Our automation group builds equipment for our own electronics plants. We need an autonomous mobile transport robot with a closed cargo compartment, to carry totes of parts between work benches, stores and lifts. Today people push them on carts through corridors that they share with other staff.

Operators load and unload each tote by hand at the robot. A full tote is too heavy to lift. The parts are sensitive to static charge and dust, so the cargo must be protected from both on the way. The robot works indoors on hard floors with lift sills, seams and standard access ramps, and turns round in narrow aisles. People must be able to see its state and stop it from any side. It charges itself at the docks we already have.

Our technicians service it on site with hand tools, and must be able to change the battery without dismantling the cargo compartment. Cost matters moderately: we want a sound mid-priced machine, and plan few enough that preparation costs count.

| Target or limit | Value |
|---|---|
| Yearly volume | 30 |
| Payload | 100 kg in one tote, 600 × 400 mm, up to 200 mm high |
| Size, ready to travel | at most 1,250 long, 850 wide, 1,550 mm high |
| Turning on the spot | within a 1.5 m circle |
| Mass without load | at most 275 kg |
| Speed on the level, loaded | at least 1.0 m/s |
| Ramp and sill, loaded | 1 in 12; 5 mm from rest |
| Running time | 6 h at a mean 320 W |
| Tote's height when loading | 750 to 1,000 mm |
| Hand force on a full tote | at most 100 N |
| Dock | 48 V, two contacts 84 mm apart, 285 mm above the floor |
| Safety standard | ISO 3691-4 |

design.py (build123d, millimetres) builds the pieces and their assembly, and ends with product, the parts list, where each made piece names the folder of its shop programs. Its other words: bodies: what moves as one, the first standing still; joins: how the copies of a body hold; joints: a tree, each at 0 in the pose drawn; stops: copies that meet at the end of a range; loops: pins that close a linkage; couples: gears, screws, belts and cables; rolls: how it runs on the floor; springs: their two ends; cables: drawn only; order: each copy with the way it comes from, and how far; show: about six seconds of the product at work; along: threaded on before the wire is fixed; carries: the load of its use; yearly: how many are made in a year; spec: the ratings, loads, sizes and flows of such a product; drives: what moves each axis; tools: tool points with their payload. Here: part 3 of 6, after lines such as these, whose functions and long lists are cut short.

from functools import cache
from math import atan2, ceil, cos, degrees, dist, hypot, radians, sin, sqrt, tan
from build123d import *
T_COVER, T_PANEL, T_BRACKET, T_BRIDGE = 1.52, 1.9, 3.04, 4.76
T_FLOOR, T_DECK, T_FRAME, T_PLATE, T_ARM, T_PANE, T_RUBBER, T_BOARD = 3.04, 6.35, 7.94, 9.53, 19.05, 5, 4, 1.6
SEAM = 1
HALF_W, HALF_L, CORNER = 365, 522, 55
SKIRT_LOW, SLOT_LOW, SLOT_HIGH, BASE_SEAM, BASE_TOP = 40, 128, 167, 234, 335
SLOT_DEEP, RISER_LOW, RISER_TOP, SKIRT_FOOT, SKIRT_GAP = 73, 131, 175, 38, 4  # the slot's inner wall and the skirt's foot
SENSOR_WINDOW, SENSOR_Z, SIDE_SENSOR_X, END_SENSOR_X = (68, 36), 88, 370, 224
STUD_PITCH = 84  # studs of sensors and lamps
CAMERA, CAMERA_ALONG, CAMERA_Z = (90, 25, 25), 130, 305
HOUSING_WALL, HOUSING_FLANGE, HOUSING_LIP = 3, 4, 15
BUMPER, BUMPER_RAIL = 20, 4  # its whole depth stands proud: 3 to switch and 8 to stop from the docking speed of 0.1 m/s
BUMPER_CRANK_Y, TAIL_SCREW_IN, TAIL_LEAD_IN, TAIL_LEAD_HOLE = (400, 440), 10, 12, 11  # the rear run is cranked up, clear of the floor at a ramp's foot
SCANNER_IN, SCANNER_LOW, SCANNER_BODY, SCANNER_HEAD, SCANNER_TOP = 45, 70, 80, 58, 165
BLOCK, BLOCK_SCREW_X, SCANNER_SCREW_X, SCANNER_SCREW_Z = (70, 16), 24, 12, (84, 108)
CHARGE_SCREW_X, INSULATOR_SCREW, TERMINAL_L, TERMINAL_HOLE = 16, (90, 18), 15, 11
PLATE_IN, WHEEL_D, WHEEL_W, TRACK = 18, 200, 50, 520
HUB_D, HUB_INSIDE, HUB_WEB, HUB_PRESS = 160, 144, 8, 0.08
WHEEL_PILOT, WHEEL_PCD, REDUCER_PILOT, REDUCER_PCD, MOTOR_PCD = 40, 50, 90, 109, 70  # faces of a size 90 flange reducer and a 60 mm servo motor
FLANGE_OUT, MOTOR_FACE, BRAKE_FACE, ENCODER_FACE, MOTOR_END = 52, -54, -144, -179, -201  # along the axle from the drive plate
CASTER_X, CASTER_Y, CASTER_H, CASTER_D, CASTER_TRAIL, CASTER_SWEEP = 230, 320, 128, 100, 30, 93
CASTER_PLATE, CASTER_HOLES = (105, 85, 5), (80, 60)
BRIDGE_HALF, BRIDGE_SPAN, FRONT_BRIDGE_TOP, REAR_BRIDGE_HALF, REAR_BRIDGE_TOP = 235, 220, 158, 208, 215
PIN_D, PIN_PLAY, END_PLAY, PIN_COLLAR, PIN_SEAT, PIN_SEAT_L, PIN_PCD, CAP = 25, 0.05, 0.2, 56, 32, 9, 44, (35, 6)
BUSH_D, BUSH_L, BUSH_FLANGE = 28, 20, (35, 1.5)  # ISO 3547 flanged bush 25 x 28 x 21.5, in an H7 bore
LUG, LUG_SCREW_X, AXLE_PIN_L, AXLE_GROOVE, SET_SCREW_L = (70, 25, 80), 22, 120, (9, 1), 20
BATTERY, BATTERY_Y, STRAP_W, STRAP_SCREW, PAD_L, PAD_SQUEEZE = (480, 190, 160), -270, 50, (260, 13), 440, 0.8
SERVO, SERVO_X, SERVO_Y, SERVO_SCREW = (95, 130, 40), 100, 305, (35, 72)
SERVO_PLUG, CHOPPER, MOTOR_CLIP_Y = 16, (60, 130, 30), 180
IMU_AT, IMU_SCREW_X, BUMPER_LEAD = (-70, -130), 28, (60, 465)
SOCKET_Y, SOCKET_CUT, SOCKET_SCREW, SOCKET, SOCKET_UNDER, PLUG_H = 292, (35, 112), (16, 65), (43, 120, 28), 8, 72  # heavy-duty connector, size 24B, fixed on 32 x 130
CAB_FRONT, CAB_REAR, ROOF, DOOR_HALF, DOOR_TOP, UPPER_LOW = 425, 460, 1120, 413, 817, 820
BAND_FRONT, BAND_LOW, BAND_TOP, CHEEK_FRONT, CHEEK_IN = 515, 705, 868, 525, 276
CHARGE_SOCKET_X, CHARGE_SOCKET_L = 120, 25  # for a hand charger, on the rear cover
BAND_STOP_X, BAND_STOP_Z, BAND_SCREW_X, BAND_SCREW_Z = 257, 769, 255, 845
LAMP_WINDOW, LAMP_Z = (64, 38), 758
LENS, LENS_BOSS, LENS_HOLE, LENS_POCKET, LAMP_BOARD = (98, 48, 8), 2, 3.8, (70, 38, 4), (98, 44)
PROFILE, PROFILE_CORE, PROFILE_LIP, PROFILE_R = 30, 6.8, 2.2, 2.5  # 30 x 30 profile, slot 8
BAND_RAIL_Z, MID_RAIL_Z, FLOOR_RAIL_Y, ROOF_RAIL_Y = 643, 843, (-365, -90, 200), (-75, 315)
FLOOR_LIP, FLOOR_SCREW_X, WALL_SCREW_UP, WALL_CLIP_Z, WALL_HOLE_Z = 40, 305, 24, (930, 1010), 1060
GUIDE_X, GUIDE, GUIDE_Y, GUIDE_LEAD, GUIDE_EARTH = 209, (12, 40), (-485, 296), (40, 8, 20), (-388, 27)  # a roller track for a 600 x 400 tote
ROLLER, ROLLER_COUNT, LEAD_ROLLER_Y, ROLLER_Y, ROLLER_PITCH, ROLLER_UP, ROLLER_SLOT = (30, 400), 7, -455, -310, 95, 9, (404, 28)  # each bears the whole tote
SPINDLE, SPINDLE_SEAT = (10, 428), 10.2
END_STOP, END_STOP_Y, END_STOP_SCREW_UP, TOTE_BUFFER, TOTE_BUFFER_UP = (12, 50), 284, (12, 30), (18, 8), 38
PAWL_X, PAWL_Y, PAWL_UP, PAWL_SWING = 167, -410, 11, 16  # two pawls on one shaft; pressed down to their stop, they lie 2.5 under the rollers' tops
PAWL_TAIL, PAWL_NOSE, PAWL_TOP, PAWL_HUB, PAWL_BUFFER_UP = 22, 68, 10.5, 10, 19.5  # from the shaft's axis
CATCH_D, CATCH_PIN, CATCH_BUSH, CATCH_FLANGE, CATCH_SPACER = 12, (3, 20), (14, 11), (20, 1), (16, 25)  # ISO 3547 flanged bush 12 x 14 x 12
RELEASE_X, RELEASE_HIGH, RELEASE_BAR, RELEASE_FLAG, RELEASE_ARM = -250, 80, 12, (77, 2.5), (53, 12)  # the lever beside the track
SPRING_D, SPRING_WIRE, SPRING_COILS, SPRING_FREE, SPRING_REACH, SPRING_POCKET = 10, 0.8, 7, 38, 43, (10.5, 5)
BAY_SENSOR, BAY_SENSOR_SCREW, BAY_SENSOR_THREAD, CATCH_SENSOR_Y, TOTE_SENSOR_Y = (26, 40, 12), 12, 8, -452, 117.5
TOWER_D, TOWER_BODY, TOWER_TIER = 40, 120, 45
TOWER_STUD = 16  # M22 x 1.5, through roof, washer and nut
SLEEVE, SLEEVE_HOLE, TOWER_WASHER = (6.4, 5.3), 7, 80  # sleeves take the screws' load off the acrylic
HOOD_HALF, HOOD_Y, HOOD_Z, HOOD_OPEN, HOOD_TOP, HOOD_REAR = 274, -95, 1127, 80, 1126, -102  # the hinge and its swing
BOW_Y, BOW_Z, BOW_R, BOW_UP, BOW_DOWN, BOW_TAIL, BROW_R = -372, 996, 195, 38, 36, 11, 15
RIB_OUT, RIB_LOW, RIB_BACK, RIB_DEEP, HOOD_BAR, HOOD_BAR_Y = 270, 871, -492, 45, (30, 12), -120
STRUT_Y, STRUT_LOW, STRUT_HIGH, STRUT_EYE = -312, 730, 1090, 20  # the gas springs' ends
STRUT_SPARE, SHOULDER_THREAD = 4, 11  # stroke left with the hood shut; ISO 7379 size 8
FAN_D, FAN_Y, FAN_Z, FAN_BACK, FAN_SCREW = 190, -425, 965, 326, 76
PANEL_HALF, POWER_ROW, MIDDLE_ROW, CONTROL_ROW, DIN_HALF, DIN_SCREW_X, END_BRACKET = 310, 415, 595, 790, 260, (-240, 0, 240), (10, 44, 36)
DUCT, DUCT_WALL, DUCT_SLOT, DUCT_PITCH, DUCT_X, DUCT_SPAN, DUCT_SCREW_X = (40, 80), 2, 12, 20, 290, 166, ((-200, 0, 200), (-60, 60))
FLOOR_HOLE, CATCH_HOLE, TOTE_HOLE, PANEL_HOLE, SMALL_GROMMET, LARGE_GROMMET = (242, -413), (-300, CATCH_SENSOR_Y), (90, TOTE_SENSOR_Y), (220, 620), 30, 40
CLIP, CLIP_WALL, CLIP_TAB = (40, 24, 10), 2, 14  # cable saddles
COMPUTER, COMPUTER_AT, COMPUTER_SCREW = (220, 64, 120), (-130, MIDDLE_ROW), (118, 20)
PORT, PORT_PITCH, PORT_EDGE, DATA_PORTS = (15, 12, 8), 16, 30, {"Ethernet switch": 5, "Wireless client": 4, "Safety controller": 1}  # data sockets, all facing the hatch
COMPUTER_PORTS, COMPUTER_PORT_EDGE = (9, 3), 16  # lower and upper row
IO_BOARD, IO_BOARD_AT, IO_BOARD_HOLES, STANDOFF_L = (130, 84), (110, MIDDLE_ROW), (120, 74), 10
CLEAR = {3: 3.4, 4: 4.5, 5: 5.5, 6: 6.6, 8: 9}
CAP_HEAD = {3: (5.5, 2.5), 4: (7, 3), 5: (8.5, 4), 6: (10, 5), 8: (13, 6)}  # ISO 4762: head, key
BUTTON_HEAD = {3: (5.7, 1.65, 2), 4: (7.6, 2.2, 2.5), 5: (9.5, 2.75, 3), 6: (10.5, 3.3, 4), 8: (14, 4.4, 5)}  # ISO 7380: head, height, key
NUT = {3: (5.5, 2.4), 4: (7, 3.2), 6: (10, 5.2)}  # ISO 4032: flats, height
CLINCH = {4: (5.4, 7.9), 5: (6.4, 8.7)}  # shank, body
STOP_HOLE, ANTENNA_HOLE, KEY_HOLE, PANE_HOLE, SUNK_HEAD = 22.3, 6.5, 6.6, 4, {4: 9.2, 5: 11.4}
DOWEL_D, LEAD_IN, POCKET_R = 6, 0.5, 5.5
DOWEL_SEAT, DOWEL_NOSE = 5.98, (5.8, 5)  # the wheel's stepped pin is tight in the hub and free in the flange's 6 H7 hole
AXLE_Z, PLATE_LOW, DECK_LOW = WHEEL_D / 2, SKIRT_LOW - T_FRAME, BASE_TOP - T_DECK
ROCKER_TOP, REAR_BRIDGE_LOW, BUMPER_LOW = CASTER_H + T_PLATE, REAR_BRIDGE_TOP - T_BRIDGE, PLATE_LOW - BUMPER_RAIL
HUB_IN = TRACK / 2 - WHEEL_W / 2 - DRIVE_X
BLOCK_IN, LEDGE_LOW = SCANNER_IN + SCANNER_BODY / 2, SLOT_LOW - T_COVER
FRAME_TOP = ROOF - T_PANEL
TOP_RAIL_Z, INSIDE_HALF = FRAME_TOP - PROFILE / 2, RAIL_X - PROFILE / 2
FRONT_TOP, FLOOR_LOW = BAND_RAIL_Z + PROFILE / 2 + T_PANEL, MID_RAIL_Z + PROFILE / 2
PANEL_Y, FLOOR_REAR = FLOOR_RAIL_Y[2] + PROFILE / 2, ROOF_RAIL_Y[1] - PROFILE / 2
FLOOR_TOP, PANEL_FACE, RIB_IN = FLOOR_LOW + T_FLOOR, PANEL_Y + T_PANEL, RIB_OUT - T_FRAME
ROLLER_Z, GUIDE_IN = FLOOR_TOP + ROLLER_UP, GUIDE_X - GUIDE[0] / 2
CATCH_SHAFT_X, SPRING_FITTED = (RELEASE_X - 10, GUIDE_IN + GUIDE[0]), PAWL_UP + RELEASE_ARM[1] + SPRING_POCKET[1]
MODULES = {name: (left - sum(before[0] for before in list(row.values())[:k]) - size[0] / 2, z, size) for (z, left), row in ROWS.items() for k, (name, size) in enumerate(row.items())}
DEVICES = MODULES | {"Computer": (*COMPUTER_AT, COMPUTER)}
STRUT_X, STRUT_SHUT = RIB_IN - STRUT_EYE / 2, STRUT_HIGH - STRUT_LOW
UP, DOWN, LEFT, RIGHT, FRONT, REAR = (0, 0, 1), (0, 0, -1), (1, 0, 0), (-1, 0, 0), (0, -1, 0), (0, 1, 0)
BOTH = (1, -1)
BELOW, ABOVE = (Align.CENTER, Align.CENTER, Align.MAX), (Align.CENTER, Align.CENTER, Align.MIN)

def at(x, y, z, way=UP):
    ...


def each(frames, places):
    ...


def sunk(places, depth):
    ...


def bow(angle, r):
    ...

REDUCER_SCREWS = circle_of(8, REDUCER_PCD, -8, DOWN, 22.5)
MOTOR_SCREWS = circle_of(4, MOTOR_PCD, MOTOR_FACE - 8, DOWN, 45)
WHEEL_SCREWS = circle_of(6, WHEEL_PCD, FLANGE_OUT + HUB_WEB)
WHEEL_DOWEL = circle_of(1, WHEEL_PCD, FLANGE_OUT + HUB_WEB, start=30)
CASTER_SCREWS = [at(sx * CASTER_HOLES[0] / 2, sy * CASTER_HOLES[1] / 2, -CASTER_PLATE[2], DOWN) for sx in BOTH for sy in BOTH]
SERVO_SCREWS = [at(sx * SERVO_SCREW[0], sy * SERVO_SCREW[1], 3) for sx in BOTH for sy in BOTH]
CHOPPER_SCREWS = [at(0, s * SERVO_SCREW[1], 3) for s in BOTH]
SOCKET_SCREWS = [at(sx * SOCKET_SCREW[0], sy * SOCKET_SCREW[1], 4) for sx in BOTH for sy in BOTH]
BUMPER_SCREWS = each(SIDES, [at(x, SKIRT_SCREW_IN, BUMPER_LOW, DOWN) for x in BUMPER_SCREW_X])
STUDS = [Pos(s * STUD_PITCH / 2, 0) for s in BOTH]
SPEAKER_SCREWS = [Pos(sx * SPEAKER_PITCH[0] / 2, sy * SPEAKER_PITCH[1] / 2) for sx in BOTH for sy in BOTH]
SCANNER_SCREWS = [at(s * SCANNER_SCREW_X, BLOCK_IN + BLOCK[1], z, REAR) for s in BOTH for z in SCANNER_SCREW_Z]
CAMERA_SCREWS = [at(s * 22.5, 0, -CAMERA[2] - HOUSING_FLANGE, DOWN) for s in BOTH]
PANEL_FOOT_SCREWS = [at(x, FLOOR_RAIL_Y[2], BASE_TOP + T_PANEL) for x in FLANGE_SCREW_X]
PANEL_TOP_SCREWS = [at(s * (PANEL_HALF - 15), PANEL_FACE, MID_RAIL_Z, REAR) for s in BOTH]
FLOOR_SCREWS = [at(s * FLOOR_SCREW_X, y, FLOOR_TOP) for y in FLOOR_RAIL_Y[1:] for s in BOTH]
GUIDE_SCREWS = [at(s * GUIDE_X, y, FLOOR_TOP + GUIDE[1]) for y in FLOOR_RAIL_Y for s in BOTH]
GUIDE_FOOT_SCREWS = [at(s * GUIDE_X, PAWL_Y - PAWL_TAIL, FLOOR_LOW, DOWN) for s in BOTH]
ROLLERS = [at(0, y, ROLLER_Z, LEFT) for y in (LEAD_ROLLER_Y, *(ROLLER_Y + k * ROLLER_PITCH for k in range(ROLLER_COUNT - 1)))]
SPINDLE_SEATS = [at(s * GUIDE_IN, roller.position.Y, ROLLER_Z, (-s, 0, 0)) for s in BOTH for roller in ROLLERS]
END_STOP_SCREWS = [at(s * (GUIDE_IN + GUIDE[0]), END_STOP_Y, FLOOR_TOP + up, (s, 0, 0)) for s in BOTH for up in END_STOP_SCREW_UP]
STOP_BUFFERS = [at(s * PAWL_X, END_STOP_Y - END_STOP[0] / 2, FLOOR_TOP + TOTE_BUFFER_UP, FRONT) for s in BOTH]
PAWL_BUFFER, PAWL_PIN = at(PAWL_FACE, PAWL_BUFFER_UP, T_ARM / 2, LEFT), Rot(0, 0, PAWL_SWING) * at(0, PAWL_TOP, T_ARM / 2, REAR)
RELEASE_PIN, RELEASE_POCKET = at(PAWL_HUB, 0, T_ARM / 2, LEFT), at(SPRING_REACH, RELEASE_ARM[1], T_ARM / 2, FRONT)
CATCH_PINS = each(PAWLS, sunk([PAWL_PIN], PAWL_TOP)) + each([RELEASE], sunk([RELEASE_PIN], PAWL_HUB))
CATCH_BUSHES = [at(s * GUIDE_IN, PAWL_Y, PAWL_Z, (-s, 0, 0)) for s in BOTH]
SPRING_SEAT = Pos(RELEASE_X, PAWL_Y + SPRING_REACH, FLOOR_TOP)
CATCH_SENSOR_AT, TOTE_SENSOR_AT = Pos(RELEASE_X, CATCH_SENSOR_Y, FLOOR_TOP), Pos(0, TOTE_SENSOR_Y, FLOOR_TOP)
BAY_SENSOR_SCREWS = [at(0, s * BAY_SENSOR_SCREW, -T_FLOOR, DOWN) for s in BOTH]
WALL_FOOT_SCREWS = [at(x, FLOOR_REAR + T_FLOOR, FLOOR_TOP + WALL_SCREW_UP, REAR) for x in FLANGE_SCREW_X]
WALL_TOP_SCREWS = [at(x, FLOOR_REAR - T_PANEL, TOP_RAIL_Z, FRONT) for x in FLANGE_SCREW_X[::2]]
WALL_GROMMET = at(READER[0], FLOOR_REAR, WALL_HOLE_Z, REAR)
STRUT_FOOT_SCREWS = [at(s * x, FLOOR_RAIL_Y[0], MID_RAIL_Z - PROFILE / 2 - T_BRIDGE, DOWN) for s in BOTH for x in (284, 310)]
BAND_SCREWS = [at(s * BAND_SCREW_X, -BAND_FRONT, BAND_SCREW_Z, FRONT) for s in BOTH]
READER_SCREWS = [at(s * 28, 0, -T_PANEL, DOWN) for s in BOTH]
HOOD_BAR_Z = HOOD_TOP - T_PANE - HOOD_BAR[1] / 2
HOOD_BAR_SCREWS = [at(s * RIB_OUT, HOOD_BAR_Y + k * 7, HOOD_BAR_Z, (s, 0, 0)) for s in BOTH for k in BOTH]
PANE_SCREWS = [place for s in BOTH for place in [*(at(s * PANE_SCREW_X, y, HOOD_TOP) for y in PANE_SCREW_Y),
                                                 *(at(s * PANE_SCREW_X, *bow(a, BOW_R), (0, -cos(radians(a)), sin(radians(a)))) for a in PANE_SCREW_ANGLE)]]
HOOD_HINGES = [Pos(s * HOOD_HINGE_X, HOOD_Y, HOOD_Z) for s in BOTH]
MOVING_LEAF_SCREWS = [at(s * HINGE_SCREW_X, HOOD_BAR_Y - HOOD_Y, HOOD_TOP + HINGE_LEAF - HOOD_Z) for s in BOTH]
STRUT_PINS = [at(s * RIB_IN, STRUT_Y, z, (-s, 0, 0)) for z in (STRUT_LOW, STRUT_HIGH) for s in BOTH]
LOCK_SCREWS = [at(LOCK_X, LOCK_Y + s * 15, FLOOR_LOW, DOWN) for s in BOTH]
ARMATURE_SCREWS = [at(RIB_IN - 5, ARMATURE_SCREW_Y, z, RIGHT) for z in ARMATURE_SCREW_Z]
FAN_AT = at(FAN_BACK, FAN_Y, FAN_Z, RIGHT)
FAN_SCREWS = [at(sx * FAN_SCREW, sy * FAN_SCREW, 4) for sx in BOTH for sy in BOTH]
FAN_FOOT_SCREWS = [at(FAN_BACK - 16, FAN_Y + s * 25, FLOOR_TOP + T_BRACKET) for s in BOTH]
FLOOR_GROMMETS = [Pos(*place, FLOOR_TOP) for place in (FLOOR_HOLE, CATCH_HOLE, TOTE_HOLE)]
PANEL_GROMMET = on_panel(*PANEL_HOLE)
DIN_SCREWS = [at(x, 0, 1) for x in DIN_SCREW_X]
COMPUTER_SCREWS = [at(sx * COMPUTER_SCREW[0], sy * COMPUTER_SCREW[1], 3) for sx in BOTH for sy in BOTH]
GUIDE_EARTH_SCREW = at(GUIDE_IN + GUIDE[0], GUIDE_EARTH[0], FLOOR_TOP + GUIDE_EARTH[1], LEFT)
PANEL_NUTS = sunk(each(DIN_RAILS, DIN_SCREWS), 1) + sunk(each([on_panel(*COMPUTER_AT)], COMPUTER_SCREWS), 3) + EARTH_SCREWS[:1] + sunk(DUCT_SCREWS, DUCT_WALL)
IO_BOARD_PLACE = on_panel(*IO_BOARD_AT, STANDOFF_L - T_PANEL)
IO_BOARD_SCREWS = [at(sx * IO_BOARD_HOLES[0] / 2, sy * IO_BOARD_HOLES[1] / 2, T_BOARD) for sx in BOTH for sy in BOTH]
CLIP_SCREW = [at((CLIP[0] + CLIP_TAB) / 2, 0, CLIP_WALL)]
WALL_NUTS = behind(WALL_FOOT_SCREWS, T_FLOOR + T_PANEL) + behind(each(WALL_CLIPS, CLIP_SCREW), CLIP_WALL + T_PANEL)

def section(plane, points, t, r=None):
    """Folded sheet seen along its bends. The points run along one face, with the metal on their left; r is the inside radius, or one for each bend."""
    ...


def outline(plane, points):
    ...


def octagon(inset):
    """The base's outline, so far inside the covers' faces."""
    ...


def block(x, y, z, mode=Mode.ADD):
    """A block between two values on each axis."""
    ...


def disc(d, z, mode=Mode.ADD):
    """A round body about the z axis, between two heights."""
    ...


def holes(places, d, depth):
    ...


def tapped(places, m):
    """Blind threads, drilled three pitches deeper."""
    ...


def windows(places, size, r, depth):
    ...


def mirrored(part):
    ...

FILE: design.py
def make_lamp_lens():
    with BuildPart() as lens:
        with Locations((0, 0, -T_PANEL)):
            Box(*LENS, align=BELOW)
        with BuildSketch(Plane.XY.offset(-T_PANEL)):
            RectangleRounded(LAMP_WINDOW[0] - 1, LAMP_WINDOW[1] - 1, 3)
        extrude(amount=LENS_BOSS)
        windows([at(0, 0, -T_PANEL - LENS[2], DOWN)], LENS_POCKET, POCKET_R, LENS_POCKET[2])  # room for the LEDs
        holes(STUDS, LENS_HOLE, 20)
    return lens.part


def make_lamp_board():
    with BuildPart() as board:
        Box(*LAMP_BOARD, T_BOARD, align=ABOVE)
        holes(sunk(STUDS, -T_BOARD), 3.2, T_BOARD)
    return board.part


# ================================================================ cargo bay
def make_cargo_floor():
    face = T_PANEL - BAND_FRONT
    with BuildPart() as floor:
        extrude(section(Plane.YZ, [(FLOOR_REAR, FLOOR_TOP + FLOOR_LIP), (FLOOR_REAR, FLOOR_TOP), (face, FLOOR_TOP), (face, BAND_SCREW_Z - 12)], T_FLOOR), INSIDE_HALF - 2, both=True)
        windows([at(s * STRUT_X, STRUT_Y + 4, FLOOR_TOP) for s in BOTH], (26, 86), 12, T_FLOOR)
        windows([at(0, roller.position.Y, FLOOR_TOP) for roller in ROLLERS], ROLLER_SLOT, 3, T_FLOOR)
        holes(FLOOR_GROMMETS, SMALL_GROMMET, T_FLOOR)
        holes(FLOOR_SCREWS + sunk(GUIDE_SCREWS, GUIDE[1]) + GUIDE_FOOT_SCREWS + WALL_FOOT_SCREWS, CLEAR[5], T_FLOOR)
        holes(LOCK_SCREWS, CLEAR[4], T_FLOOR)
        holes(each([CATCH_SENSOR_AT, TOTE_SENSOR_AT], BAY_SENSOR_SCREWS), CLEAR[3], T_FLOOR)
        holes([SPRING_SEAT], 6, T_FLOOR)  # clinch stud
        holes(BAND_SCREWS + FAN_FOOT_SCREWS, CLINCH[5][0], T_BRACKET + T_FLOOR)
    return floor.part


def make_bay_wall():
    """Shuts the bay off from the switches and the electrics behind it."""
    wide, narrow, low, step = HALF_W - T_PANEL - SEAM, INSIDE_HALF - SEAM, FLOOR_TOP + T_FLOOR + SEAM, FRAME_TOP - PROFILE - SEAM
    half = [(wide, low), (wide, step), (narrow, step), (narrow, FRAME_TOP - SEAM)]
    with BuildPart() as wall:
        extrude(outline(Plane.XZ.offset(-FLOOR_REAR), half + [(-x, z) for x, z in half[::-1]]), T_PANEL, dir=FRONT)
        holes(WALL_TOP_SCREWS, CLEAR[5], T_PANEL)
        holes(WALL_NUTS, CLINCH[5][0], T_PANEL)
        holes([WALL_GROMMET], SMALL_GROMMET, T_PANEL)
    return wall.part

def make_cargo_guide(side):
    """Holds the rollers' spindles and the catch shaft's bush; above them it is the tote's fence, flared toward the hood."""
    (width, high), front, (lead, flare, deep) = GUIDE, GUIDE_Y[0], GUIDE_LEAD
    with BuildPart() as guide:
        block((side * GUIDE_IN, side * (GUIDE_IN + width)), GUIDE_Y, (FLOOR_TOP, FLOOR_TOP + high))
        plan = [(side * GUIDE_IN, front), (side * (GUIDE_IN + flare), front), (side * GUIDE_IN, front + lead)]
        extrude(outline(Plane.XY.offset(FLOOR_TOP + high), plan), deep, dir=DOWN, mode=Mode.SUBTRACT)
        holes(SPINDLE_SEATS, SPINDLE_SEAT, GUIDE[0])
        holes(CATCH_BUSHES, CATCH_BUSH[0], width)
        holes(GUIDE_SCREWS, CLEAR[5], high)
        holes(END_STOP_SCREWS, CLEAR[5], width)
        tapped(sunk(GUIDE_FOOT_SCREWS, T_FLOOR), 5)
        if side > 0:
            holes([GUIDE_EARTH_SCREW], 4, width)
    return guide.part


def make_left_guide():
    return make_cargo_guide(1)


def make_right_guide():
    return make_cargo_guide(-1)


def make_end_stop():
    thick, high = END_STOP
    with BuildPart() as stop:
        block((-GUIDE_IN, GUIDE_IN), (END_STOP_Y - thick / 2, END_STOP_Y + thick / 2), (FLOOR_TOP, FLOOR_TOP + high))
        tapped(sunk(END_STOP_SCREWS, GUIDE[0]), 5)
        holes(STOP_BUFFERS, 6, thick)
    return stop.part


def make_tote_pawl():
    """The tote rides it down on the way in, and the spring then raises its nose in front of it. Up, its tail stands on the floor; down, its chin."""
    swing = radians(PAWL_SWING)
    tail, chin = (PAWL_TAIL * sin(swing) - PAWL_UP) / cos(swing), PAWL_NOSE - (PAWL_TOP + PAWL_UP) * tan(swing)
    with BuildPart() as pawl:
        with BuildSketch():
            Polygon((-PAWL_TAIL, tail), (0, -PAWL_HUB), (chin, -PAWL_UP), (PAWL_NOSE, PAWL_TOP), (-PAWL_TAIL, PAWL_TOP), rotation=PAWL_SWING, align=None)
        extrude(amount=T_ARM)
        holes([at(0, 0, T_ARM)], CATCH_D, T_ARM)
        holes([PAWL_PIN], CATCH_PIN[0], PAWL_TOP + PAWL_UP)
        tapped([PAWL_BUFFER], 6)
    return pawl.part


def make_catch_shaft():
    with BuildPart() as shaft:
        disc(CATCH_D, CATCH_SHAFT_X)
        chamfer(shaft.edges().filter_by(GeomType.CIRCLE), LEAD_IN)
        holes(sunk(CATCH_PINS, -CATCH_D / 2), CATCH_PIN[0], CATCH_D)
    return shaft.part


def make_release_lever():
    """Stands beside the track: pushed in, it lowers both pawls, and the tote's first 10 of travel keep them down.
    Its flag tells the sensor that they are up; the toe beyond the sensor then stands on the floor and keeps the gap when the tote strikes the pawls."""
    with BuildPart() as lever:
        with BuildSketch():
            SlotCenterPoint((0, RELEASE_HIGH / 2), (0, RELEASE_HIGH), 2 * PAWL_HUB)
            for (reach, under), root in ((RELEASE_FLAG, Align.MAX), (RELEASE_ARM, Align.MIN)):
                with Locations((0, under)):
                    Rectangle(reach, RELEASE_BAR, align=(root, Align.MIN))
            with Locations((-RELEASE_FLAG[0], -PAWL_UP)):
                Rectangle(RELEASE_BAR, PAWL_UP + RELEASE_FLAG[1], align=(Align.MIN, Align.MIN))
        extrude(amount=T_ARM)
        holes([at(0, 0, T_ARM)], CATCH_D, T_ARM)
        holes([RELEASE_PIN], CATCH_PIN[0], 2 * PAWL_HUB)
        holes([RELEASE_POCKET], *SPRING_POCKET)
        with Locations(*sunk([RELEASE_POCKET], SPRING_POCKET[1])):  # the drill's point
            Cone(0, SPRING_POCKET[0] / 2, 0.3 * SPRING_POCKET[0], align=BELOW, mode=Mode.SUBTRACT)
    return lever.part


def make_catch_spring():
    """Stands over a stud in the floor and in the lever's pocket: 8 N with the pawls up, 17 N with them down."""
    return make_ring(SPRING_D, SPRING_D - 2 * SPRING_WIRE, 0, SPRING_FITTED)


def make_fan_bracket():
    half = FAN_D / 2 - 10
    with BuildPart() as bracket:
        back = FAN_BACK + T_BRACKET
        extrude(section(Plane.XZ.offset(-FAN_Y), [(FAN_BACK - 28, FLOOR_TOP), (back, FLOOR_TOP), (back, FAN_Z)], T_BRACKET), 60, both=True)
        with BuildSketch(Plane.YZ.offset(FAN_BACK)):
            with Locations((FAN_Y, FAN_Z)):
                RectangleRounded(2 * half, 2 * half, 6)
        extrude(amount=T_BRACKET)
        holes([FAN_AT], 2 * half - 24, T_BRACKET)
        holes(each([FAN_AT], FAN_SCREWS), 4, 10)
        holes(FAN_FOOT_SCREWS, CLEAR[5], T_BRACKET)
    return bracket.part


def make_left_strut_bracket():
    top, y = MID_RAIL_Z - PROFILE / 2, FLOOR_RAIL_Y[0]
    with BuildPart() as bracket:
        extrude(section(Plane.XZ.offset(-y), [(INSIDE_HALF - 10, top), (RIB_IN, top), (RIB_IN, top - 25)], T_BRIDGE, 6), PROFILE / 2, both=True)
        web = [(y - 15, top - 25), (y - 15, top - 50), (STRUT_Y - 12, STRUT_LOW - 14), (STRUT_Y + 14, STRUT_LOW - 14), (STRUT_Y + 14, STRUT_LOW + 12), (y + 15, top - 25)]
        extrude(outline(Plane.YZ.offset(RIB_IN), web), T_BRIDGE, dir=LEFT)
        holes(STRUT_FOOT_SCREWS[:2], CLEAR[5], T_BRIDGE)
        holes(STRUT_PINS[:1], 6, T_BRIDGE)
    return bracket.part


def make_right_strut_bracket():
    return mirrored(make_left_strut_bracket())


# ================================================================ hood
def hood_section(plane, inset, t):
    """Level top, a brow, and the bowed front; inset moves it in from the pane's outer face."""
    r, half, up, down = BOW_R - inset, (BOW_UP + BOW_DOWN) / 2, radians(BOW_UP), radians(BOW_DOWN)
    (y1, z1), (y0, z0), top = bow(BOW_UP, r), bow(-BOW_DOWN, r), HOOD_TOP - inset
    points = [(HOOD_REAR, top), (y1 + (top - z1) * tan(up), top), bow(BOW_UP - half, r / cos(radians(half))), (y0 + BOW_TAIL * sin(down), z0 - BOW_TAIL * cos(down))]
    return section(plane, points, t, [BROW_R - inset - t, r - t])


def make_hood_pane():
    with BuildPart() as pane:
        extrude(hood_section(Plane.YZ, 0, T_PANE), HOOD_HALF, both=True)
        holes([place * Pos(0, 0, 1) for place in PANE_SCREWS], PANE_HOLE, T_PANE + 2)
        holes(each(HOOD_HINGES, MOVING_LEAF_SCREWS), SLEEVE_HOLE, 10)
    return pane.part


def make_hood_rib(side):
    """Closes an end of the bowed front and carries the pane."""
    top, plane = HOOD_TOP - T_PANE, Plane.YZ.offset(RIB_IN if side > 0 else -RIB_OUT)
    r = BOW_R - T_PANE - 3
    rim = hood_section(plane, T_PANE, 6)
    with BuildPart() as rib:
        extrude(rim, T_FRAME, dir=LEFT)
        with BuildSketch(plane):
            with BuildLine():
                ThreePointArc(bow(BOW_UP, r), bow(0, r), bow(-BOW_DOWN, r))
                Polyline(bow(-BOW_DOWN, r), (RIB_BACK - 20, RIB_LOW), (RIB_BACK, RIB_LOW), (RIB_BACK, top - RIB_DEEP - 20), (RIB_BACK + 20, top - RIB_DEEP),
                         (STRUT_Y + 30, top - RIB_DEEP), (HOOD_REAR, top - 20), (HOOD_REAR, top - 3), (RIB_BACK - 22, top - 3), bow(BOW_UP, r))
            make_face()
        extrude(amount=T_FRAME, dir=LEFT)
        tapped(sunk(PANE_SCREWS, T_PANE - 0.5), 3)
        holes(STRUT_PINS[2:], 6, T_FRAME)
        with Locations(*HOOD_BAR_SCREWS):
            CounterSinkHole(CLEAR[4] / 2, SUNK_HEAD[4] / 2, T_FRAME, 90)
        if side > 0:
            holes(ARMATURE_SCREWS, 4, 20)
    return rib.part


def make_left_hood_rib():
    return make_hood_rib(1)


def make_right_hood_rib():
    return make_hood_rib(-1)


def make_hood_bar():
    """Joins the ribs and takes the hinges"""
    with BuildPart() as bar:
        with BuildSketch(Plane.YZ):
            with Locations((HOOD_BAR_Y, HOOD_BAR_Z)):
                Rectangle(*HOOD_BAR)
        extrude(amount=RIB_IN, both=True)
        tapped(sunk(HOOD_BAR_SCREWS, T_FRAME), 4)
        holes(each(HOOD_HINGES, MOVING_LEAF_SCREWS), 5, 25)
    return bar.part


# ================================================================ electrics
def make_electrics_panel():
    """Its foot points away from the devices, so that a straight driver reaches the screws."""
    with BuildPart() as panel:
        extrude(section(Plane.YZ, [(PANEL_Y - PROFILE, BASE_TOP), (PANEL_FACE, BASE_TOP), (PANEL_FACE, FLOOR_LOW - SEAM)], T_PANEL), PANEL_HALF, both=True)
        holes(PANEL_FOOT_SCREWS + PANEL_TOP_SCREWS, CLEAR[5], T_PANEL)
        holes(PANEL_NUTS, CLINCH[4][0], T_PANEL)
        holes([PANEL_GROMMET], LARGE_GROMMET, T_PANEL)
        holes(each([IO_BOARD_PLACE], IO_BOARD_SCREWS), 4.2, 15)
    return panel.part


def make_io_board():
    with BuildPart() as board:
        Box(*IO_BOARD, T_BOARD, align=ABOVE)
        holes(IO_BOARD_SCREWS, 3.2, T_BOARD)
    return board.part


# ================================================================ standard parts
def key_socket(flats, top, depth):
    with BuildSketch(Plane.XY.offset(top)) as socket:
        RegularPolygon(flats / 2, 6, major_radius=False)
    extrude(socket.sketch, -depth, mode=Mode.SUBTRACT)


def shank(m, length):
    return [(0, -length), (m / 2 - 0.4, -length), (m / 2, 0.4 - length)]


@cache
def make_cap_screw(m, length):
    head, key = CAP_HEAD[m]
    with BuildPart() as screw:
        revolve(outline(Plane.XZ, [*shank(m, length), (m / 2, 0), (head / 2, 0), (head / 2, 0.9 * m), (0.45 * head, m), (0, m)]), Axis.Z)
        key_socket(key, m, 0.55 * m)
    return screw.part


@cache
def make_button_screw(m, length):
    head, high, key = BUTTON_HEAD[m]
    with BuildPart() as screw:
        revolve(outline(Plane.XZ, [*shank(m, length), (m / 2, 0), (head / 2, 0), (head / 2, 0.15 * high), (0.45 * head, 0.4 * high), (0.62 * key, high), (0, high)]), Axis.Z)
        key_socket(key, high, 0.6 * high)
    return screw.part


def make_sunk_screw(m, length):
    with BuildPart() as screw:
        revolve(outline(Plane.XZ, [*shank(m, length), (m / 2, -0.62 * m), (1.12 * m, 0), (0, 0)]), Axis.Z)
        key_socket(BUTTON_HEAD[m][2], 0, 0.45 * m)
    return screw.part


def hexagon_nut(flats, high, m, collar=0):
    with BuildPart() as nut:
        with BuildSketch():
            RegularPolygon(flats / 2, 6, major_radius=False)
        extrude(amount=high)
        if collar:
            disc(0.94 * flats, (high, collar))
        disc(m, (0, high + collar), Mode.SUBTRACT)
    return nut.part


@cache
def make_lock_nut(m):
    return hexagon_nut(*NUT[m], m, m + 1)


def make_thin_nut():
    return hexagon_nut(10, 3, 6)


def make_tower_nut():
    return hexagon_nut(30, 9, 22)


def make_terminal_post():
    """Takes a cable's lug, so that no plastic lies in the clamped joint."""
    with BuildPart() as post:
        with BuildSketch():
            RegularPolygon(4, 6, major_radius=False)
        extrude(amount=TERMINAL_L)
        disc(5, (-6, 0))
        holes([at(0, 0, TERMINAL_L)], 5, 10)
    return post.part


def make_ring(d, bore, low, high):
    with BuildPart() as ring:
        disc(d, (low, high))
        disc(bore, (low, high), Mode.SUBTRACT)
    return ring.part


def make_pin(d, length):
    with BuildPart() as pin:
        disc(d, (0, length))
        chamfer(pin.edges().filter_by(GeomType.CIRCLE), d / 10)
    return pin.part


def make_wheel_dowel():
    """Its shank ends flush with the hub's web, on the anvil; its nose clocks the wheel on the reducer's flange."""
    (nose, length), lead = DOWEL_NOSE, DOWEL_D / 10
    with BuildPart() as pin:
        disc(DOWEL_D, (-HUB_WEB, 0))
        disc(nose, (-HUB_WEB - length, -HUB_WEB))
        ends = pin.edges().filter_by(GeomType.CIRCLE).sort_by(Axis.Z)
        chamfer([ends[0], ends[-1]], lead)
    return pin.part


def make_stud(m, length):
    with BuildPart() as stud:
        disc(m, (0, length))
    return stud.part


def make_clinch_nut(m=5):
    with BuildPart() as nut:
        disc(CLINCH[m][0], (-0.9, 0))
        disc(CLINCH[m][1], (0, 2))
        disc(m, (-0.9, 2), Mode.SUBTRACT)
    return nut.part


def make_slot_nut(m=5):
    with BuildPart() as nut:
        block((-8, 8), (-6.5, 6.5), (-PROFILE_LIP - 4, -PROFILE_LIP))
        block((-8, 8), (-3.9, 3.9), (-PROFILE_LIP, -0.7))
        disc(m, (-7, 0), Mode.SUBTRACT)
    return nut.part


def make_set_screw():
    with BuildPart() as screw:
        revolve(outline(Plane.XZ, [*shank(8, SET_SCREW_L), (4, 0), (0, 0)]), Axis.Z)
        key_socket(4, 0, 5)
    return screw.part


def make_flanged_bush():
    with BuildPart() as bush:
        disc(BUSH_D, (-BUSH_L, 0))
        disc(BUSH_FLANGE[0], (0, BUSH_FLANGE[1]))
        disc(PIN_D, (-BUSH_L, BUSH_FLANGE[1]), Mode.SUBTRACT)
    return bush.part


def make_catch_bush():
    with BuildPart() as bush:
        disc(CATCH_BUSH[0], (-CATCH_BUSH[1], 0))
        disc(CATCH_FLANGE[0], (0, CATCH_FLANGE[1]))
        disc(CATCH_D + 0.1, (-CATCH_BUSH[1], CATCH_FLANGE[1]), Mode.SUBTRACT)
    return bush.part


def make_tote_buffer():
    with BuildPart() as buffer:
        disc(TOTE_BUFFER[0], (0, TOTE_BUFFER[1]))
        disc(6, (-TOTE_BUFFER[1], 0))
    return buffer.part


def make_shoulder_screw():
    with BuildPart() as screw:
        revolve(outline(Plane.XZ, [*shank(6, SHOULDER_THREAD), (3, 0), (4, 0), (4, STRUT_EYE), (6.5, STRUT_EYE), (6.5, STRUT_EYE + 5.5), (0, STRUT_EYE + 5.5)]), Axis.Z)
        key_socket(4, STRUT_EYE + 5.5, 3)
    return screw.part


def make_rubber_foot(d, high):
    with BuildPart() as foot:
        Cone(0.42 * d, d / 2, high, align=BELOW)
    return foot.part


def make_cable_clip():
    width, high, long = CLIP
    with BuildPart() as clip:
        block((-width / 2, width / 2), (-long / 2, long / 2), (0, high))
        block((width / 2, width / 2 + CLIP_TAB), (-long / 2, long / 2), (0, CLIP_WALL))
        windows([at(0, long / 2, high / 2, REAR)], (width - 2 * CLIP_WALL, high - 2 * CLIP_WALL), 1, long)
        holes(CLIP_SCREW, CLEAR[5], CLIP_WALL)
    return clip.part


def make_grommet(hole, wall):
    r = hole / 2
    with BuildPart() as grommet:
        revolve(outline(Plane.XZ, [(r - 3, 2), (r + 2, 2), (r + 2, 0), (r, 0), (r, -wall), (r + 0.8, -wall), (r - 1, -wall - 3), (r - 3, -wall - 3)]), Axis.Z)
    return grommet.part


# ================================================================ bought drive parts and casters
BEARING, BEARING_Z = (40, 68, 30), 8  # double-row angular-contact ball bearing under the reducer's flange
MOTOR_SIDE, MOTOR_PILOT, MOTOR_SHAFT, MOTOR_PLUGS = 60, 50, 14, (-90, -160, -190)


def make_reducer_housing():
    nose, seat = (REDUCER_PILOT - 0.03) / 2, BEARING[1] / 2
    with BuildPart() as housing:
        revolve(outline(Plane.XZ, [(31, 40), (nose - 1, 40), (nose, 39), (nose, 0), (59, 0), (59, -8), (40, -8), (40, -38), (14, -38), (14, -20), (31, -20),
                                   (31, BEARING_Z), (seat, BEARING_Z), (seat, 38), (31, 38)]), Axis.Z)
        block((-MOTOR_SIDE / 2, MOTOR_SIDE / 2), (-MOTOR_SIDE / 2, MOTOR_SIDE / 2), (MOTOR_FACE, -38))
        disc(28, (MOTOR_FACE + 7, -38), Mode.SUBTRACT)
        disc(20, (MOTOR_FACE, -38), Mode.SUBTRACT)
        disc(MOTOR_PILOT, (MOTOR_FACE, MOTOR_FACE + 4), Mode.SUBTRACT)
        holes(REDUCER_SCREWS, CLEAR[5], 8)
        holes(sunk(MOTOR_SCREWS, 8), 5, 11)
    return housing.part


def make_reducer_output():
    """Planet carrier, journal and wheel flange."""
    journal, pilot = BEARING[0] / 2, (WHEEL_PILOT - 0.02) / 2
    with BuildPart() as output:
        revolve(outline(Plane.XZ, [(0, 0), (8.5, 0), (8.5, -18), (28, -18), (28, 6), (23, 6), (23, BEARING_Z), (journal, BEARING_Z), (journal, 38), (23, 38), (23, 42),
                                   (31.5, 42), (31.5, FLANGE_OUT), (pilot, FLANGE_OUT), (pilot, FLANGE_OUT + 5.5), (pilot - 0.5, FLANGE_OUT + 6), (0, FLANGE_OUT + 6)]), Axis.Z)
        holes(sunk(WHEEL_SCREWS, HUB_WEB), 6, 10)
        holes(sunk(WHEEL_DOWEL, HUB_WEB), DOWEL_D, 6)
    return output.part


def make_reducer_sun():
    with BuildPart() as sun:
        disc(26, (MOTOR_FACE + 7.1, -20))
        disc(15, (-20, -0.1))
        disc(MOTOR_SHAFT, (MOTOR_FACE, MOTOR_FACE + 31), Mode.SUBTRACT)
        block((-2.5, 2.5), (0, 9.3), (MOTOR_FACE, MOTOR_FACE + 31), Mode.SUBTRACT)
    return sun.part


def make_inner_ring():
    return make_ring(53.9, BEARING[0], 0, BEARING[2])


def make_outer_ring():
    return make_ring(BEARING[1], 54, 0, BEARING[2])


def motor_section(low, high, bore):
    with BuildSketch(Plane.XY.offset(low)) as sketch:
        Rectangle(MOTOR_SIDE, MOTOR_SIDE)
        with GridLocations(MOTOR_SIDE - 8, MOTOR_SIDE - 8, 2, 2):
            Circle(8, mode=Mode.SUBTRACT)
        Circle(bore / 2, mode=Mode.SUBTRACT)
    extrude(sketch.sketch, high - low)


def motor_plug(z):
    block((-7, 7), (MOTOR_SIDE / 2, MOTOR_SIDE / 2 + 12), (z - 8, z + 8))


def make_motor_stator():
    with BuildPart() as stator:
        motor_section(BRAKE_FACE, MOTOR_FACE - 8, MOTOR_SHAFT + 0.06)
        block((-MOTOR_SIDE / 2, MOTOR_SIDE / 2), (-MOTOR_SIDE / 2, MOTOR_SIDE / 2), (MOTOR_FACE - 8, MOTOR_FACE))
        disc(MOTOR_PILOT - 0.03, (MOTOR_FACE, MOTOR_FACE + 3))
        disc(MOTOR_SHAFT + 0.06, (MOTOR_FACE - 8, MOTOR_FACE + 3), Mode.SUBTRACT)
        disc(39, (BRAKE_FACE + 11.8, MOTOR_FACE - 13.8), Mode.SUBTRACT)
        holes(MOTOR_SCREWS, CLEAR[5], 8)
        motor_plug(MOTOR_PLUGS[0])
    return stator.part


def make_motor_rotor():
    with BuildPart() as rotor:
        disc(MOTOR_SHAFT, (BRAKE_FACE, MOTOR_FACE + 30))
        disc(38, (BRAKE_FACE + 12, MOTOR_FACE - 14))
        disc(10, (MOTOR_END + 6, BRAKE_FACE))
        block((-2.5, 2.5), (0, 9), (MOTOR_FACE + 7, MOTOR_FACE + 27))  # key 5 x 5
    return rotor.part


def make_motor_brake():
    with BuildPart() as brake:
        motor_section(ENCODER_FACE, BRAKE_FACE, MOTOR_SHAFT + 1)
        motor_plug(MOTOR_PLUGS[1])
    return brake.part


def make_motor_encoder():
    with BuildPart() as encoder:
        motor_section(MOTOR_END, ENCODER_FACE, 11)
        disc(12, (MOTOR_END, MOTOR_END + 4))
        motor_plug(MOTOR_PLUGS[2])
    return encoder.part


def make_tyre():
    with BuildPart() as tyre:
        with BuildSketch(Plane.XZ):
            with Locations((HUB_D / 2, HUB_IN)):
                Rectangle((WHEEL_D - HUB_D) / 2, WHEEL_W, align=(Align.MIN, Align.MIN))
            fillet(vertices().group_by(Axis.X)[-1], 5)
        revolve(axis=Axis.Z)
    return tyre.part


CASTER_AXLE = (0, CASTER_TRAIL, CASTER_D / 2 - CASTER_H)


def make_caster_plate():
    with BuildPart() as plate:
        with BuildSketch():
            RectangleRounded(*CASTER_PLATE[:2], 8)
        extrude(amount=-CASTER_PLATE[2])
        revolve(outline(Plane.XZ, [(0, -5), (36, -5), (36, -12), (8, -12), (8, -19.1), (14, -19.1), (14, -23), (0, -23)]), Axis.Z)  # race and king pin
        holes(CASTER_SCREWS, CLEAR[8], CASTER_PLATE[2])
    return plate.part


def make_caster_fork():
    _, y, z = CASTER_AXLE
    with BuildPart() as fork:
        revolve(outline(Plane.XZ, [(8.04, -12), (34, -12), (34, -26), (0, -26), (0, -24), (15, -24), (15, -19), (8.04, -19)]), Axis.Z)
        with BuildSketch(Plane.YZ):
            Polygon((-26, -26), (y - 15, z - 8), (y + 17, z), (32, -26), align=None)
            with Locations((y, z)):
                Circle(17)
                Circle(6.04, mode=Mode.SUBTRACT)
        extrude(amount=7, both=True)
    return fork.part


def make_caster_wheels():
    r = CASTER_D / 2
    half = [(6, 7.1), (12, 7.1), (12, 8), (r - 2, 8), (r, 10), (r, 28), (r - 2, 30), (r - 12, 30), (r - 15, 25), (14, 25), (12, 30), (0, 30)]
    with BuildPart() as wheels:
        revolve(outline(Plane.XZ, half + [(x, -z) for x, z in half[::-1]]), Axis.Z)
    return wheels.part


# ================================================================ bought electrics and sensors
BATTERY_POLES, BATTERY_POLE_Z, BATTERY_PLUGS = (120, 60), 300, (-60, -100)


def make_battery():
    rear, low = BATTERY[1] / 2, FRONT_BRIDGE_TOP + T_PANEL
    with BuildPart() as battery:
        with BuildSketch():
            RectangleRounded(*BATTERY[:2], 8)
        extrude(amount=BATTERY[2])
        with Locations(*[at(x, rear, BATTERY_POLE_Z - low, REAR) for x in BATTERY_POLES + BATTERY_PLUGS]):
            Cylinder(11, 12, align=ABOVE)
        windows([at(s * BATTERY[0] / 2, 30, BATTERY[2] - 35, (s, 0, 0)) for s in BOTH], (90, 26), 10, 20)  # grips
    return battery.part


def make_servo_drive():
    with BuildPart() as drive:
        Box(SERVO[0], SERVO[1] + 28, 3, align=ABOVE)
        Box(*SERVO, align=ABOVE)
        with GridLocations(12, 0, 7, 1):
            with Locations((0, 0, SERVO[2])):
                Box(6, SERVO[1] - 30, 6, align=BELOW, mode=Mode.SUBTRACT)
        block((-25, 25), (-SERVO[1] / 2 - 6, SERVO[1] / 2 + 6), (SERVO_PLUG - 8, SERVO_PLUG + 8))
        holes(SERVO_SCREWS, CLEAR[4], 3)
    return drive.part


def make_brake_chopper():
    with BuildPart() as chopper:
        Box(CHOPPER[0], CHOPPER[1] + 28, 3, align=ABOVE)
        Box(*CHOPPER, align=ABOVE)
        with GridLocations(12, 0, 4, 1):
            with Locations((0, 0, CHOPPER[2])):
                Box(6, CHOPPER[1], 8, align=BELOW, mode=Mode.SUBTRACT)
        holes(CHOPPER_SCREWS, CLEAR[4], 3)
    return chopper.part


def make_inertial_sensor():
    with BuildPart() as sensor:
        Box(2 * IMU_SCREW_X + 12, 40, 3, align=ABOVE)
        Box(40, 40, 24, align=ABOVE)
        holes([at(s * IMU_SCREW_X, 0, 3) for s in BOTH], CLEAR[4], 3)
    return sensor.part


SCANNER_PLUG = (-20, 65, 60)


def make_scanner():
    with BuildPart() as scanner:
        with BuildSketch(Plane.XY.offset(SCANNER_LOW)):
            with Locations((0, SCANNER_IN)):
                RectangleRounded(SCANNER_BODY, SCANNER_BODY, 12)
        extrude(amount=LEDGE_LOW - 1.5 - SCANNER_LOW)
        with Locations((0, SCANNER_IN, LEDGE_LOW - 1.5)):
            Cylinder(SCANNER_HEAD / 2 - 4, 6, align=ABOVE)
        with Locations((0, SCANNER_IN, LEDGE_LOW + 4.5)):
            Cone(SCANNER_HEAD / 2 - 6, SCANNER_HEAD / 2, SCANNER_TOP - LEDGE_LOW - 4.5, align=ABOVE)
        x, y, z = SCANNER_PLUG
        block((x, x + 30), (y - 10, y + 10), (z - 8, SCANNER_LOW))
        holes(sunk(SCANNER_SCREWS, BLOCK[1]), 5, 11)
    return scanner.part


def make_camera():
    with BuildPart() as camera:
        with BuildSketch():
            SlotOverall(*CAMERA[:2])
        extrude(amount=-CAMERA[2])
        holes([at(x, 0, 0) for x in (-30, -12, 18, 31)], 9, 0.6)
        holes(sunk(CAMERA_SCREWS, HOUSING_FLANGE), 3, 5.5)
    return camera.part


SENSOR_BODY, SENSOR_FLANGE, SENSOR_PORT = (72, 40, 18), 4, (36, -14, -13)


def make_proximity_sensor():
    with BuildPart() as sensor:
        with Locations((0, 0, -T_COVER)):
            Box(STUD_PITCH + 12, SENSOR_BODY[1] + 4, SENSOR_FLANGE, align=BELOW)
            Box(SENSOR_BODY[0], SENSOR_BODY[1], SENSOR_BODY[2] - T_COVER, align=BELOW)
            Box(SENSOR_WINDOW[0] - 6, SENSOR_WINDOW[1] - 6, 1, align=ABOVE)
        holes(STUDS, CLEAR[3], 10)
    return sensor.part


def make_speaker():
    with BuildPart() as speaker:
        Box(50, 36, 19, align=BELOW)
        disc(28, (-3, 0), Mode.SUBTRACT)
        holes(SPEAKER_SCREWS, 3, 7)
    return speaker.part


def make_bumper(screws, nose=0, rise=0):
    """A pressure-sensitive rubber edge on a flat rail; two halves ring the base. A nose carries its slanted corners on.
    An end that rises lies behind the base plate's edge, and hangs under the skirt's foot."""
    (x, y), *sides, _ = octagon(-BUMPER)
    (start, end), inside = (-along for along in BUMPER_CRANK_Y), HALF_W - PLATE_IN + 1
    underside = [(y, BUMPER_LOW + rise), (end, BUMPER_LOW + rise), (start, BUMPER_LOW), (-y, BUMPER_LOW)]
    with BuildPart() as bumper:
        extrude(outline(Plane.XY.offset(BUMPER_LOW), [(x - nose, y - nose), *sides, (nose - x, y - nose)]), BUMPER + rise)
        if rise:
            extrude(outline(Plane.YZ, underside + [(along, z + BUMPER) for along, z in underside[::-1]]), HALF_W + BUMPER, both=True, mode=Mode.INTERSECT)
        fillet([edge for edge in bumper.edges() if edge.length > BUMPER + 1], 6)
        extrude(outline(Plane.XY.offset(SKIRT_LOW), octagon(-LEAD_IN)), BUMPER, mode=Mode.SUBTRACT)
        extrude(outline(Plane.XY.offset(PLATE_LOW), octagon(PLATE_IN - 1)), T_FRAME, mode=Mode.SUBTRACT)
        extrude(outline(Plane.XY.offset(BUMPER_LOW), octagon(SKIRT_FOOT)), BUMPER, mode=Mode.SUBTRACT)
        if rise:
            block((-inside, inside), (start + SEAM, end), (BUMPER_LOW, PLATE_LOW), Mode.SUBTRACT)
        holes(BUMPER_SCREWS + screws, CLEAR[5] + 1, BUMPER_RAIL)
        split(bisect_by=Plane.XZ.offset(SEAM), keep=Keep.TOP)
    return bumper.part


STOP_BLOCK = (40, 30, 48)


def make_stop_collar():
    with BuildPart() as collar:
        revolve(outline(Plane.XZ, [(7, -14), (11, -14), (11, 0), (15, 0), (15, 3), (13, 4), (13, 10), (7, 10)]), Axis.Z)
    return collar.part


def make_stop_head():
    with BuildPart() as head:
        with BuildSketch(Plane.XZ):
            with BuildLine():
                Polyline((0, 27), (0, -10), (7, -10), (7, 10), (12, 10), (13, 15), (20, 17), (20, 23))
                ThreePointArc((20, 23), (10, 26), (0, 27))
            make_face()
        revolve(axis=Axis.Z)
    return head.part


def make_push_button(key=False):
    with BuildPart() as button:
        revolve(outline(Plane.XZ, [(0, -14), (11, -14), (11, 0), (15, 0), (15, 8), (13, 10), (11, 10), (11, 9), (0, 9)]), Axis.Z)
        if key:
            block((-1, 1), (-4, 4), (2, 9), Mode.SUBTRACT)
    return button.part


def make_isolator_handle():
    """Couples to the isolator's shaft as the hatch goes on"""
    with BuildPart() as handle:
        with BuildSketch():
            RectangleRounded(64, 64, 6)
        extrude(amount=8)
        disc(48, (8, 16))
        block((-6, 6), (-24, 24), (16, 32))
        disc(22, (-14, 0))
        block((-3.1, 3.1), (-3.1, 3.1), (-14, 0), Mode.SUBTRACT)
    return handle.part

def make_charge_socket():
    """With its cap on"""
    with BuildPart() as socket:
        revolve(outline(Plane.XZ, [(0, -CHARGE_SOCKET_L), (11, -CHARGE_SOCKET_L), (11, 0), (16, 0), (16, 3), (14, 3), (14, 14), (0, 14)]), Axis.Z)
    return socket.part


LEVER, LEVER_ROOT, LEVER_BARB, PLUG_NOSE = (22, 1.2), 8, 0.6, (16, 1.5, 14)


def make_deck_socket():
    end, catch = SOCKET[1] / 2, SOCKET[2] + PLUG_NOSE[2]
    inside = end + PLUG_NOSE[1] + 0.1
    lever = [(end, LEVER_ROOT), (inside + LEVER[1], LEVER_ROOT), (inside + LEVER[1], catch + 4), (inside, catch + 4), (end + PLUG_NOSE[1] - LEVER_BARB, catch), (inside, catch),
             (inside, LEVER_ROOT + 3), (end, LEVER_ROOT + 3)]
    with BuildPart() as socket:
        extrude(outline(Plane.YZ, lever), LEVER[0] / 2, both=True)
        mirror(about=Plane.XZ)
        Box(SOCKET[0], SOCKET[1] + 20, 4, align=ABOVE)
        Box(*SOCKET, align=ABOVE)
        with BuildSketch(Plane.XY.offset(-T_DECK - SOCKET_UNDER)):
            RectangleRounded(*[size - 2 for size in SOCKET_CUT], 3)
        extrude(amount=T_DECK + SOCKET_UNDER)
        windows([at(0, 0, SOCKET[2])], SOCKET_CUT, 3, 15)
        holes(SOCKET_SCREWS, CLEAR[4], 4)
    return socket.part


def make_deck_plug():
    """The hood with its insert"""
    with BuildPart() as plug:
        with BuildSketch():
            RectangleRounded(*SOCKET[:2], 5)
        extrude(amount=PLUG_H)
        with BuildSketch():
            RectangleRounded(*[size - 0.1 for size in SOCKET_CUT], 3)
        extrude(amount=-14)
        with Locations((0, 0, PLUG_NOSE[2])):
            Box(PLUG_NOSE[0], SOCKET[1] + 2 * PLUG_NOSE[1], 4, align=BELOW)
    return plug.part


def make_contact_block():
    """Two contacts; it screws onto the button's barrel"""
    with BuildPart() as contacts:
        disc(30, (-14, 0))
        block((-STOP_BLOCK[0] / 2, STOP_BLOCK[0] / 2), (-STOP_BLOCK[1] / 2, STOP_BLOCK[1] / 2), (-STOP_BLOCK[2], -14))
        disc(22, (-14, 0), Mode.SUBTRACT)
    return contacts.part


def make_tower_body():
    with BuildPart() as body:
        disc(TOWER_D, (0, TOWER_BODY))
        disc(22, (-TOWER_STUD, 0))
        windows([at(8, -TOWER_D / 2, 35, FRONT)], (12, 8), 2, 5)  # buzzer
    return body.part


def make_tower_tier():
    with BuildPart() as tier:
        disc(TOWER_D, (0, TOWER_TIER))
        chamfer(tier.edges().filter_by(GeomType.CIRCLE), 0.8)
    return tier.part


def make_antenna(high, foot, tip):
    with BuildPart() as antenna:
        revolve(outline(Plane.XZ, [(0, -10), (3, -10), (3, 0), (foot / 2, 0), (foot / 2, 20), (tip / 2, high - 2), (tip / 2 - 2, high), (0, high)]), Axis.Z)
    return antenna.part


def make_badge_reader():
    with BuildPart() as reader:
        extrude(outline(Plane.YZ, [(-24, 0), (18, 0), (18, 20), (32, 34), (20, 46), (-24, 3)]), 42, both=True)
        holes(sunk(READER_SCREWS, T_PANEL), 4, 8)
    return reader.part


def make_fan():
    r = FAN_D / 2
    with BuildPart() as fan:
        with BuildSketch():
            for angle in (45, -45):
                SlotCenterToCenter(2 * sqrt(2) * FAN_SCREW, 14, rotation=angle)
        extrude(amount=4)
        with BuildSketch():
            Circle(r)
            Circle(r - 12, mode=Mode.SUBTRACT)
        extrude(amount=33)
        disc(64, (0, 40))
        with PolarLocations(54, 7):
            with Locations((0, 0, 18)):
                Box(52, 36, 2, rotation=(30, 0, 0))
        with BuildSketch(Plane.XY.offset(31)):  # finger guard
            for ring in range(4):
                Circle(r - 19 - 11 * ring)
                Circle(r - 22 - 11 * ring, mode=Mode.SUBTRACT)
            Rectangle(FAN_D - 10, 4)
            Rectangle(4, FAN_D - 10)
        extrude(amount=2)
        holes(FAN_SCREWS, CLEAR[4], 4)
    return fan.part


def make_din_rail():
    """EN 60715, 35 x 7.5"""
    half = [(13.5, 0), (13.5, 6.5), (17.5, 6.5), (17.5, 7.5), (12.5, 7.5), (12.5, 1)]
    with BuildPart() as rail:
        extrude(outline(Plane.YZ, half + [(-y, z) for y, z in half[::-1]]), DIN_HALF, both=True)
        holes(DIN_SCREWS, CLEAR[4], 1)
    return rail.part


STRIP, STRIP_HIGH = 13, 6  # a device's terminal strips, from its edges and above its face


def rail_foot(width):
    block((-width, width), (-16.7, 16.7), (0, 6.5), Mode.SUBTRACT)
    block((-width, width), (-17.5, 17.5), (6.5, 7.5), Mode.SUBTRACT)


def slots_of(name):
    """Where the ducts' slots lie in line with a device."""
    x, _, (width, _, _) = DEVICES[name]
    return [slot for slot in range(-240, 241, DUCT_PITCH) if abs(slot - x) <= width / 2 - 7]


def data_port(name, n, top=False):
    """Data socket n on a device's front, counted in rows from its lower or upper edge."""
    x, _, (_, height, depth) = DEVICES[name]
    slots, edge = slots_of(name)[::1 if top else -1], COMPUTER_PORT_EDGE if name == "Computer" else PORT_EDGE
    return Pos(x - slots[n % len(slots)], (height / 2 - edge - PORT_PITCH * (n // len(slots))) * (1 if top else -1), depth)


def make_module(name):
    """A device that clips on the rail"""
    width, height, depth = MODULES[name][2]
    with BuildPart() as module:
        block((-width / 2, width / 2), (-height / 2, height / 2), (3, depth))
        with GridLocations(0, height - 2 * STRIP, 1, 2):
            with Locations((0, 0, depth)):
                Box(width - 4, 16, STRIP_HIGH, align=ABOVE)
        if name in DATA_PORTS:
            windows([data_port(name, n) for n in range(DATA_PORTS[name])], PORT, 1, PORT[2])
        if name == "Isolator":
            disc(30, (depth, depth + 4))
            block((-3, 3), (-3, 3), (depth, CAB_REAR - PANEL_FACE))
        rail_foot(width)
    return module.part


def make_end_bracket():
    width, height, depth = END_BRACKET
    with BuildPart() as bracket:
        block((-width / 2, width / 2), (-height / 2, height / 2), (3, depth))
        rail_foot(width)
    return bracket.part


LID_BARB, LID_LIP, LID_SHORT = 0.7, 7, 2


def make_duct(length, screws, branches=False):
    """Slotted wiring duct; where other ducts branch off, its fingers are broken out"""
    half, high = DUCT[0] / 2, DUCT[1] - DUCT_WALL
    catch, plain = DUCT[1] - LID_LIP, length - 2 * DUCT[0] * branches
    side = [(half, 0), (half, catch - 0.5), (half - LID_BARB - 0.1, catch - 0.5), (half - LID_BARB - 0.1, catch + 2), (half, catch + 2), (half, high), (half - DUCT_WALL, high), (half - DUCT_WALL, DUCT_WALL)]
    with BuildPart() as duct:
        extrude(outline(Plane.YZ, side + [(-y, z) for y, z in side[::-1]]), length / 2, both=True)
        with Locations((0, 0, 10)):
            with GridLocations(DUCT_PITCH, 0, 2 * int(plain / 2 / DUCT_PITCH) - 1, 1):
                Box(DUCT_SLOT, DUCT[0], high, align=ABOVE, mode=Mode.SUBTRACT)
        for s in BOTH * branches:
            block((s * plain / 2, s * length / 2), (-half, 0), (DUCT_WALL, high), Mode.SUBTRACT)
        holes(screws, CLEAR[4], DUCT_WALL)
    return duct.part


def make_duct_lid(length):
    half, top = DUCT[0] / 2, DUCT[1]
    catch, under = top - LID_LIP, top - DUCT_WALL
    side = [(half + 1.5, top), (half + 1.5, catch), (half, catch), (half - LID_BARB, catch + 2), (half, catch + 2), (half, under)]
    with BuildPart() as lid:
        extrude(outline(Plane.YZ, side + [(-y, z) for y, z in side[::-1]]), (length - LID_SHORT) / 2, both=True)
    return lid.part


def make_computer():
    """All its sockets are on its front"""
    width, height, depth = COMPUTER
    with BuildPart() as computer:
        Box(width + 30, height, 3, align=ABOVE)
        Box(*COMPUTER, align=ABOVE)
        with GridLocations(12, height, 17, 2):
            with Locations((0, 0, depth / 2)):
                Box(7, 20, depth - 30, mode=Mode.SUBTRACT)
        windows([data_port("Computer", n, top) for top, count in enumerate(COMPUTER_PORTS) for n in range(count)], PORT, 1, PORT[2])
        holes(COMPUTER_SCREWS, CLEAR[4], 3)
    return computer.part


# ================================================================ bought fittings
def make_roller_spindle():
    """With the inner rings of its bearings"""
    with BuildPart() as spindle:
        disc(SPINDLE[0], (-SPINDLE[1] / 2, SPINDLE[1] / 2))
        for s in BOTH:
            disc(SPINDLE[0] + 4, (s * (ROLLER[1] / 2 + 0.1), s * (GUIDE_IN - 0.5)))
    return spindle.part


def make_roller():
    d, half = ROLLER[0], ROLLER[1] / 2
    with BuildPart() as roller:
        disc(d, (-half, half))
        disc(d - 4, (12 - half, half - 12), Mode.SUBTRACT)
        disc(SPINDLE[0] + 0.06, (-half, half), Mode.SUBTRACT)
    return roller.part


def make_bay_sensor():
    """It looks upward"""
    with BuildPart() as sensor:
        Box(*BAY_SENSOR, align=ABOVE)
        holes(sunk(BAY_SENSOR_SCREWS, T_FLOOR), 3, BAY_SENSOR_THREAD)
    return sensor.part
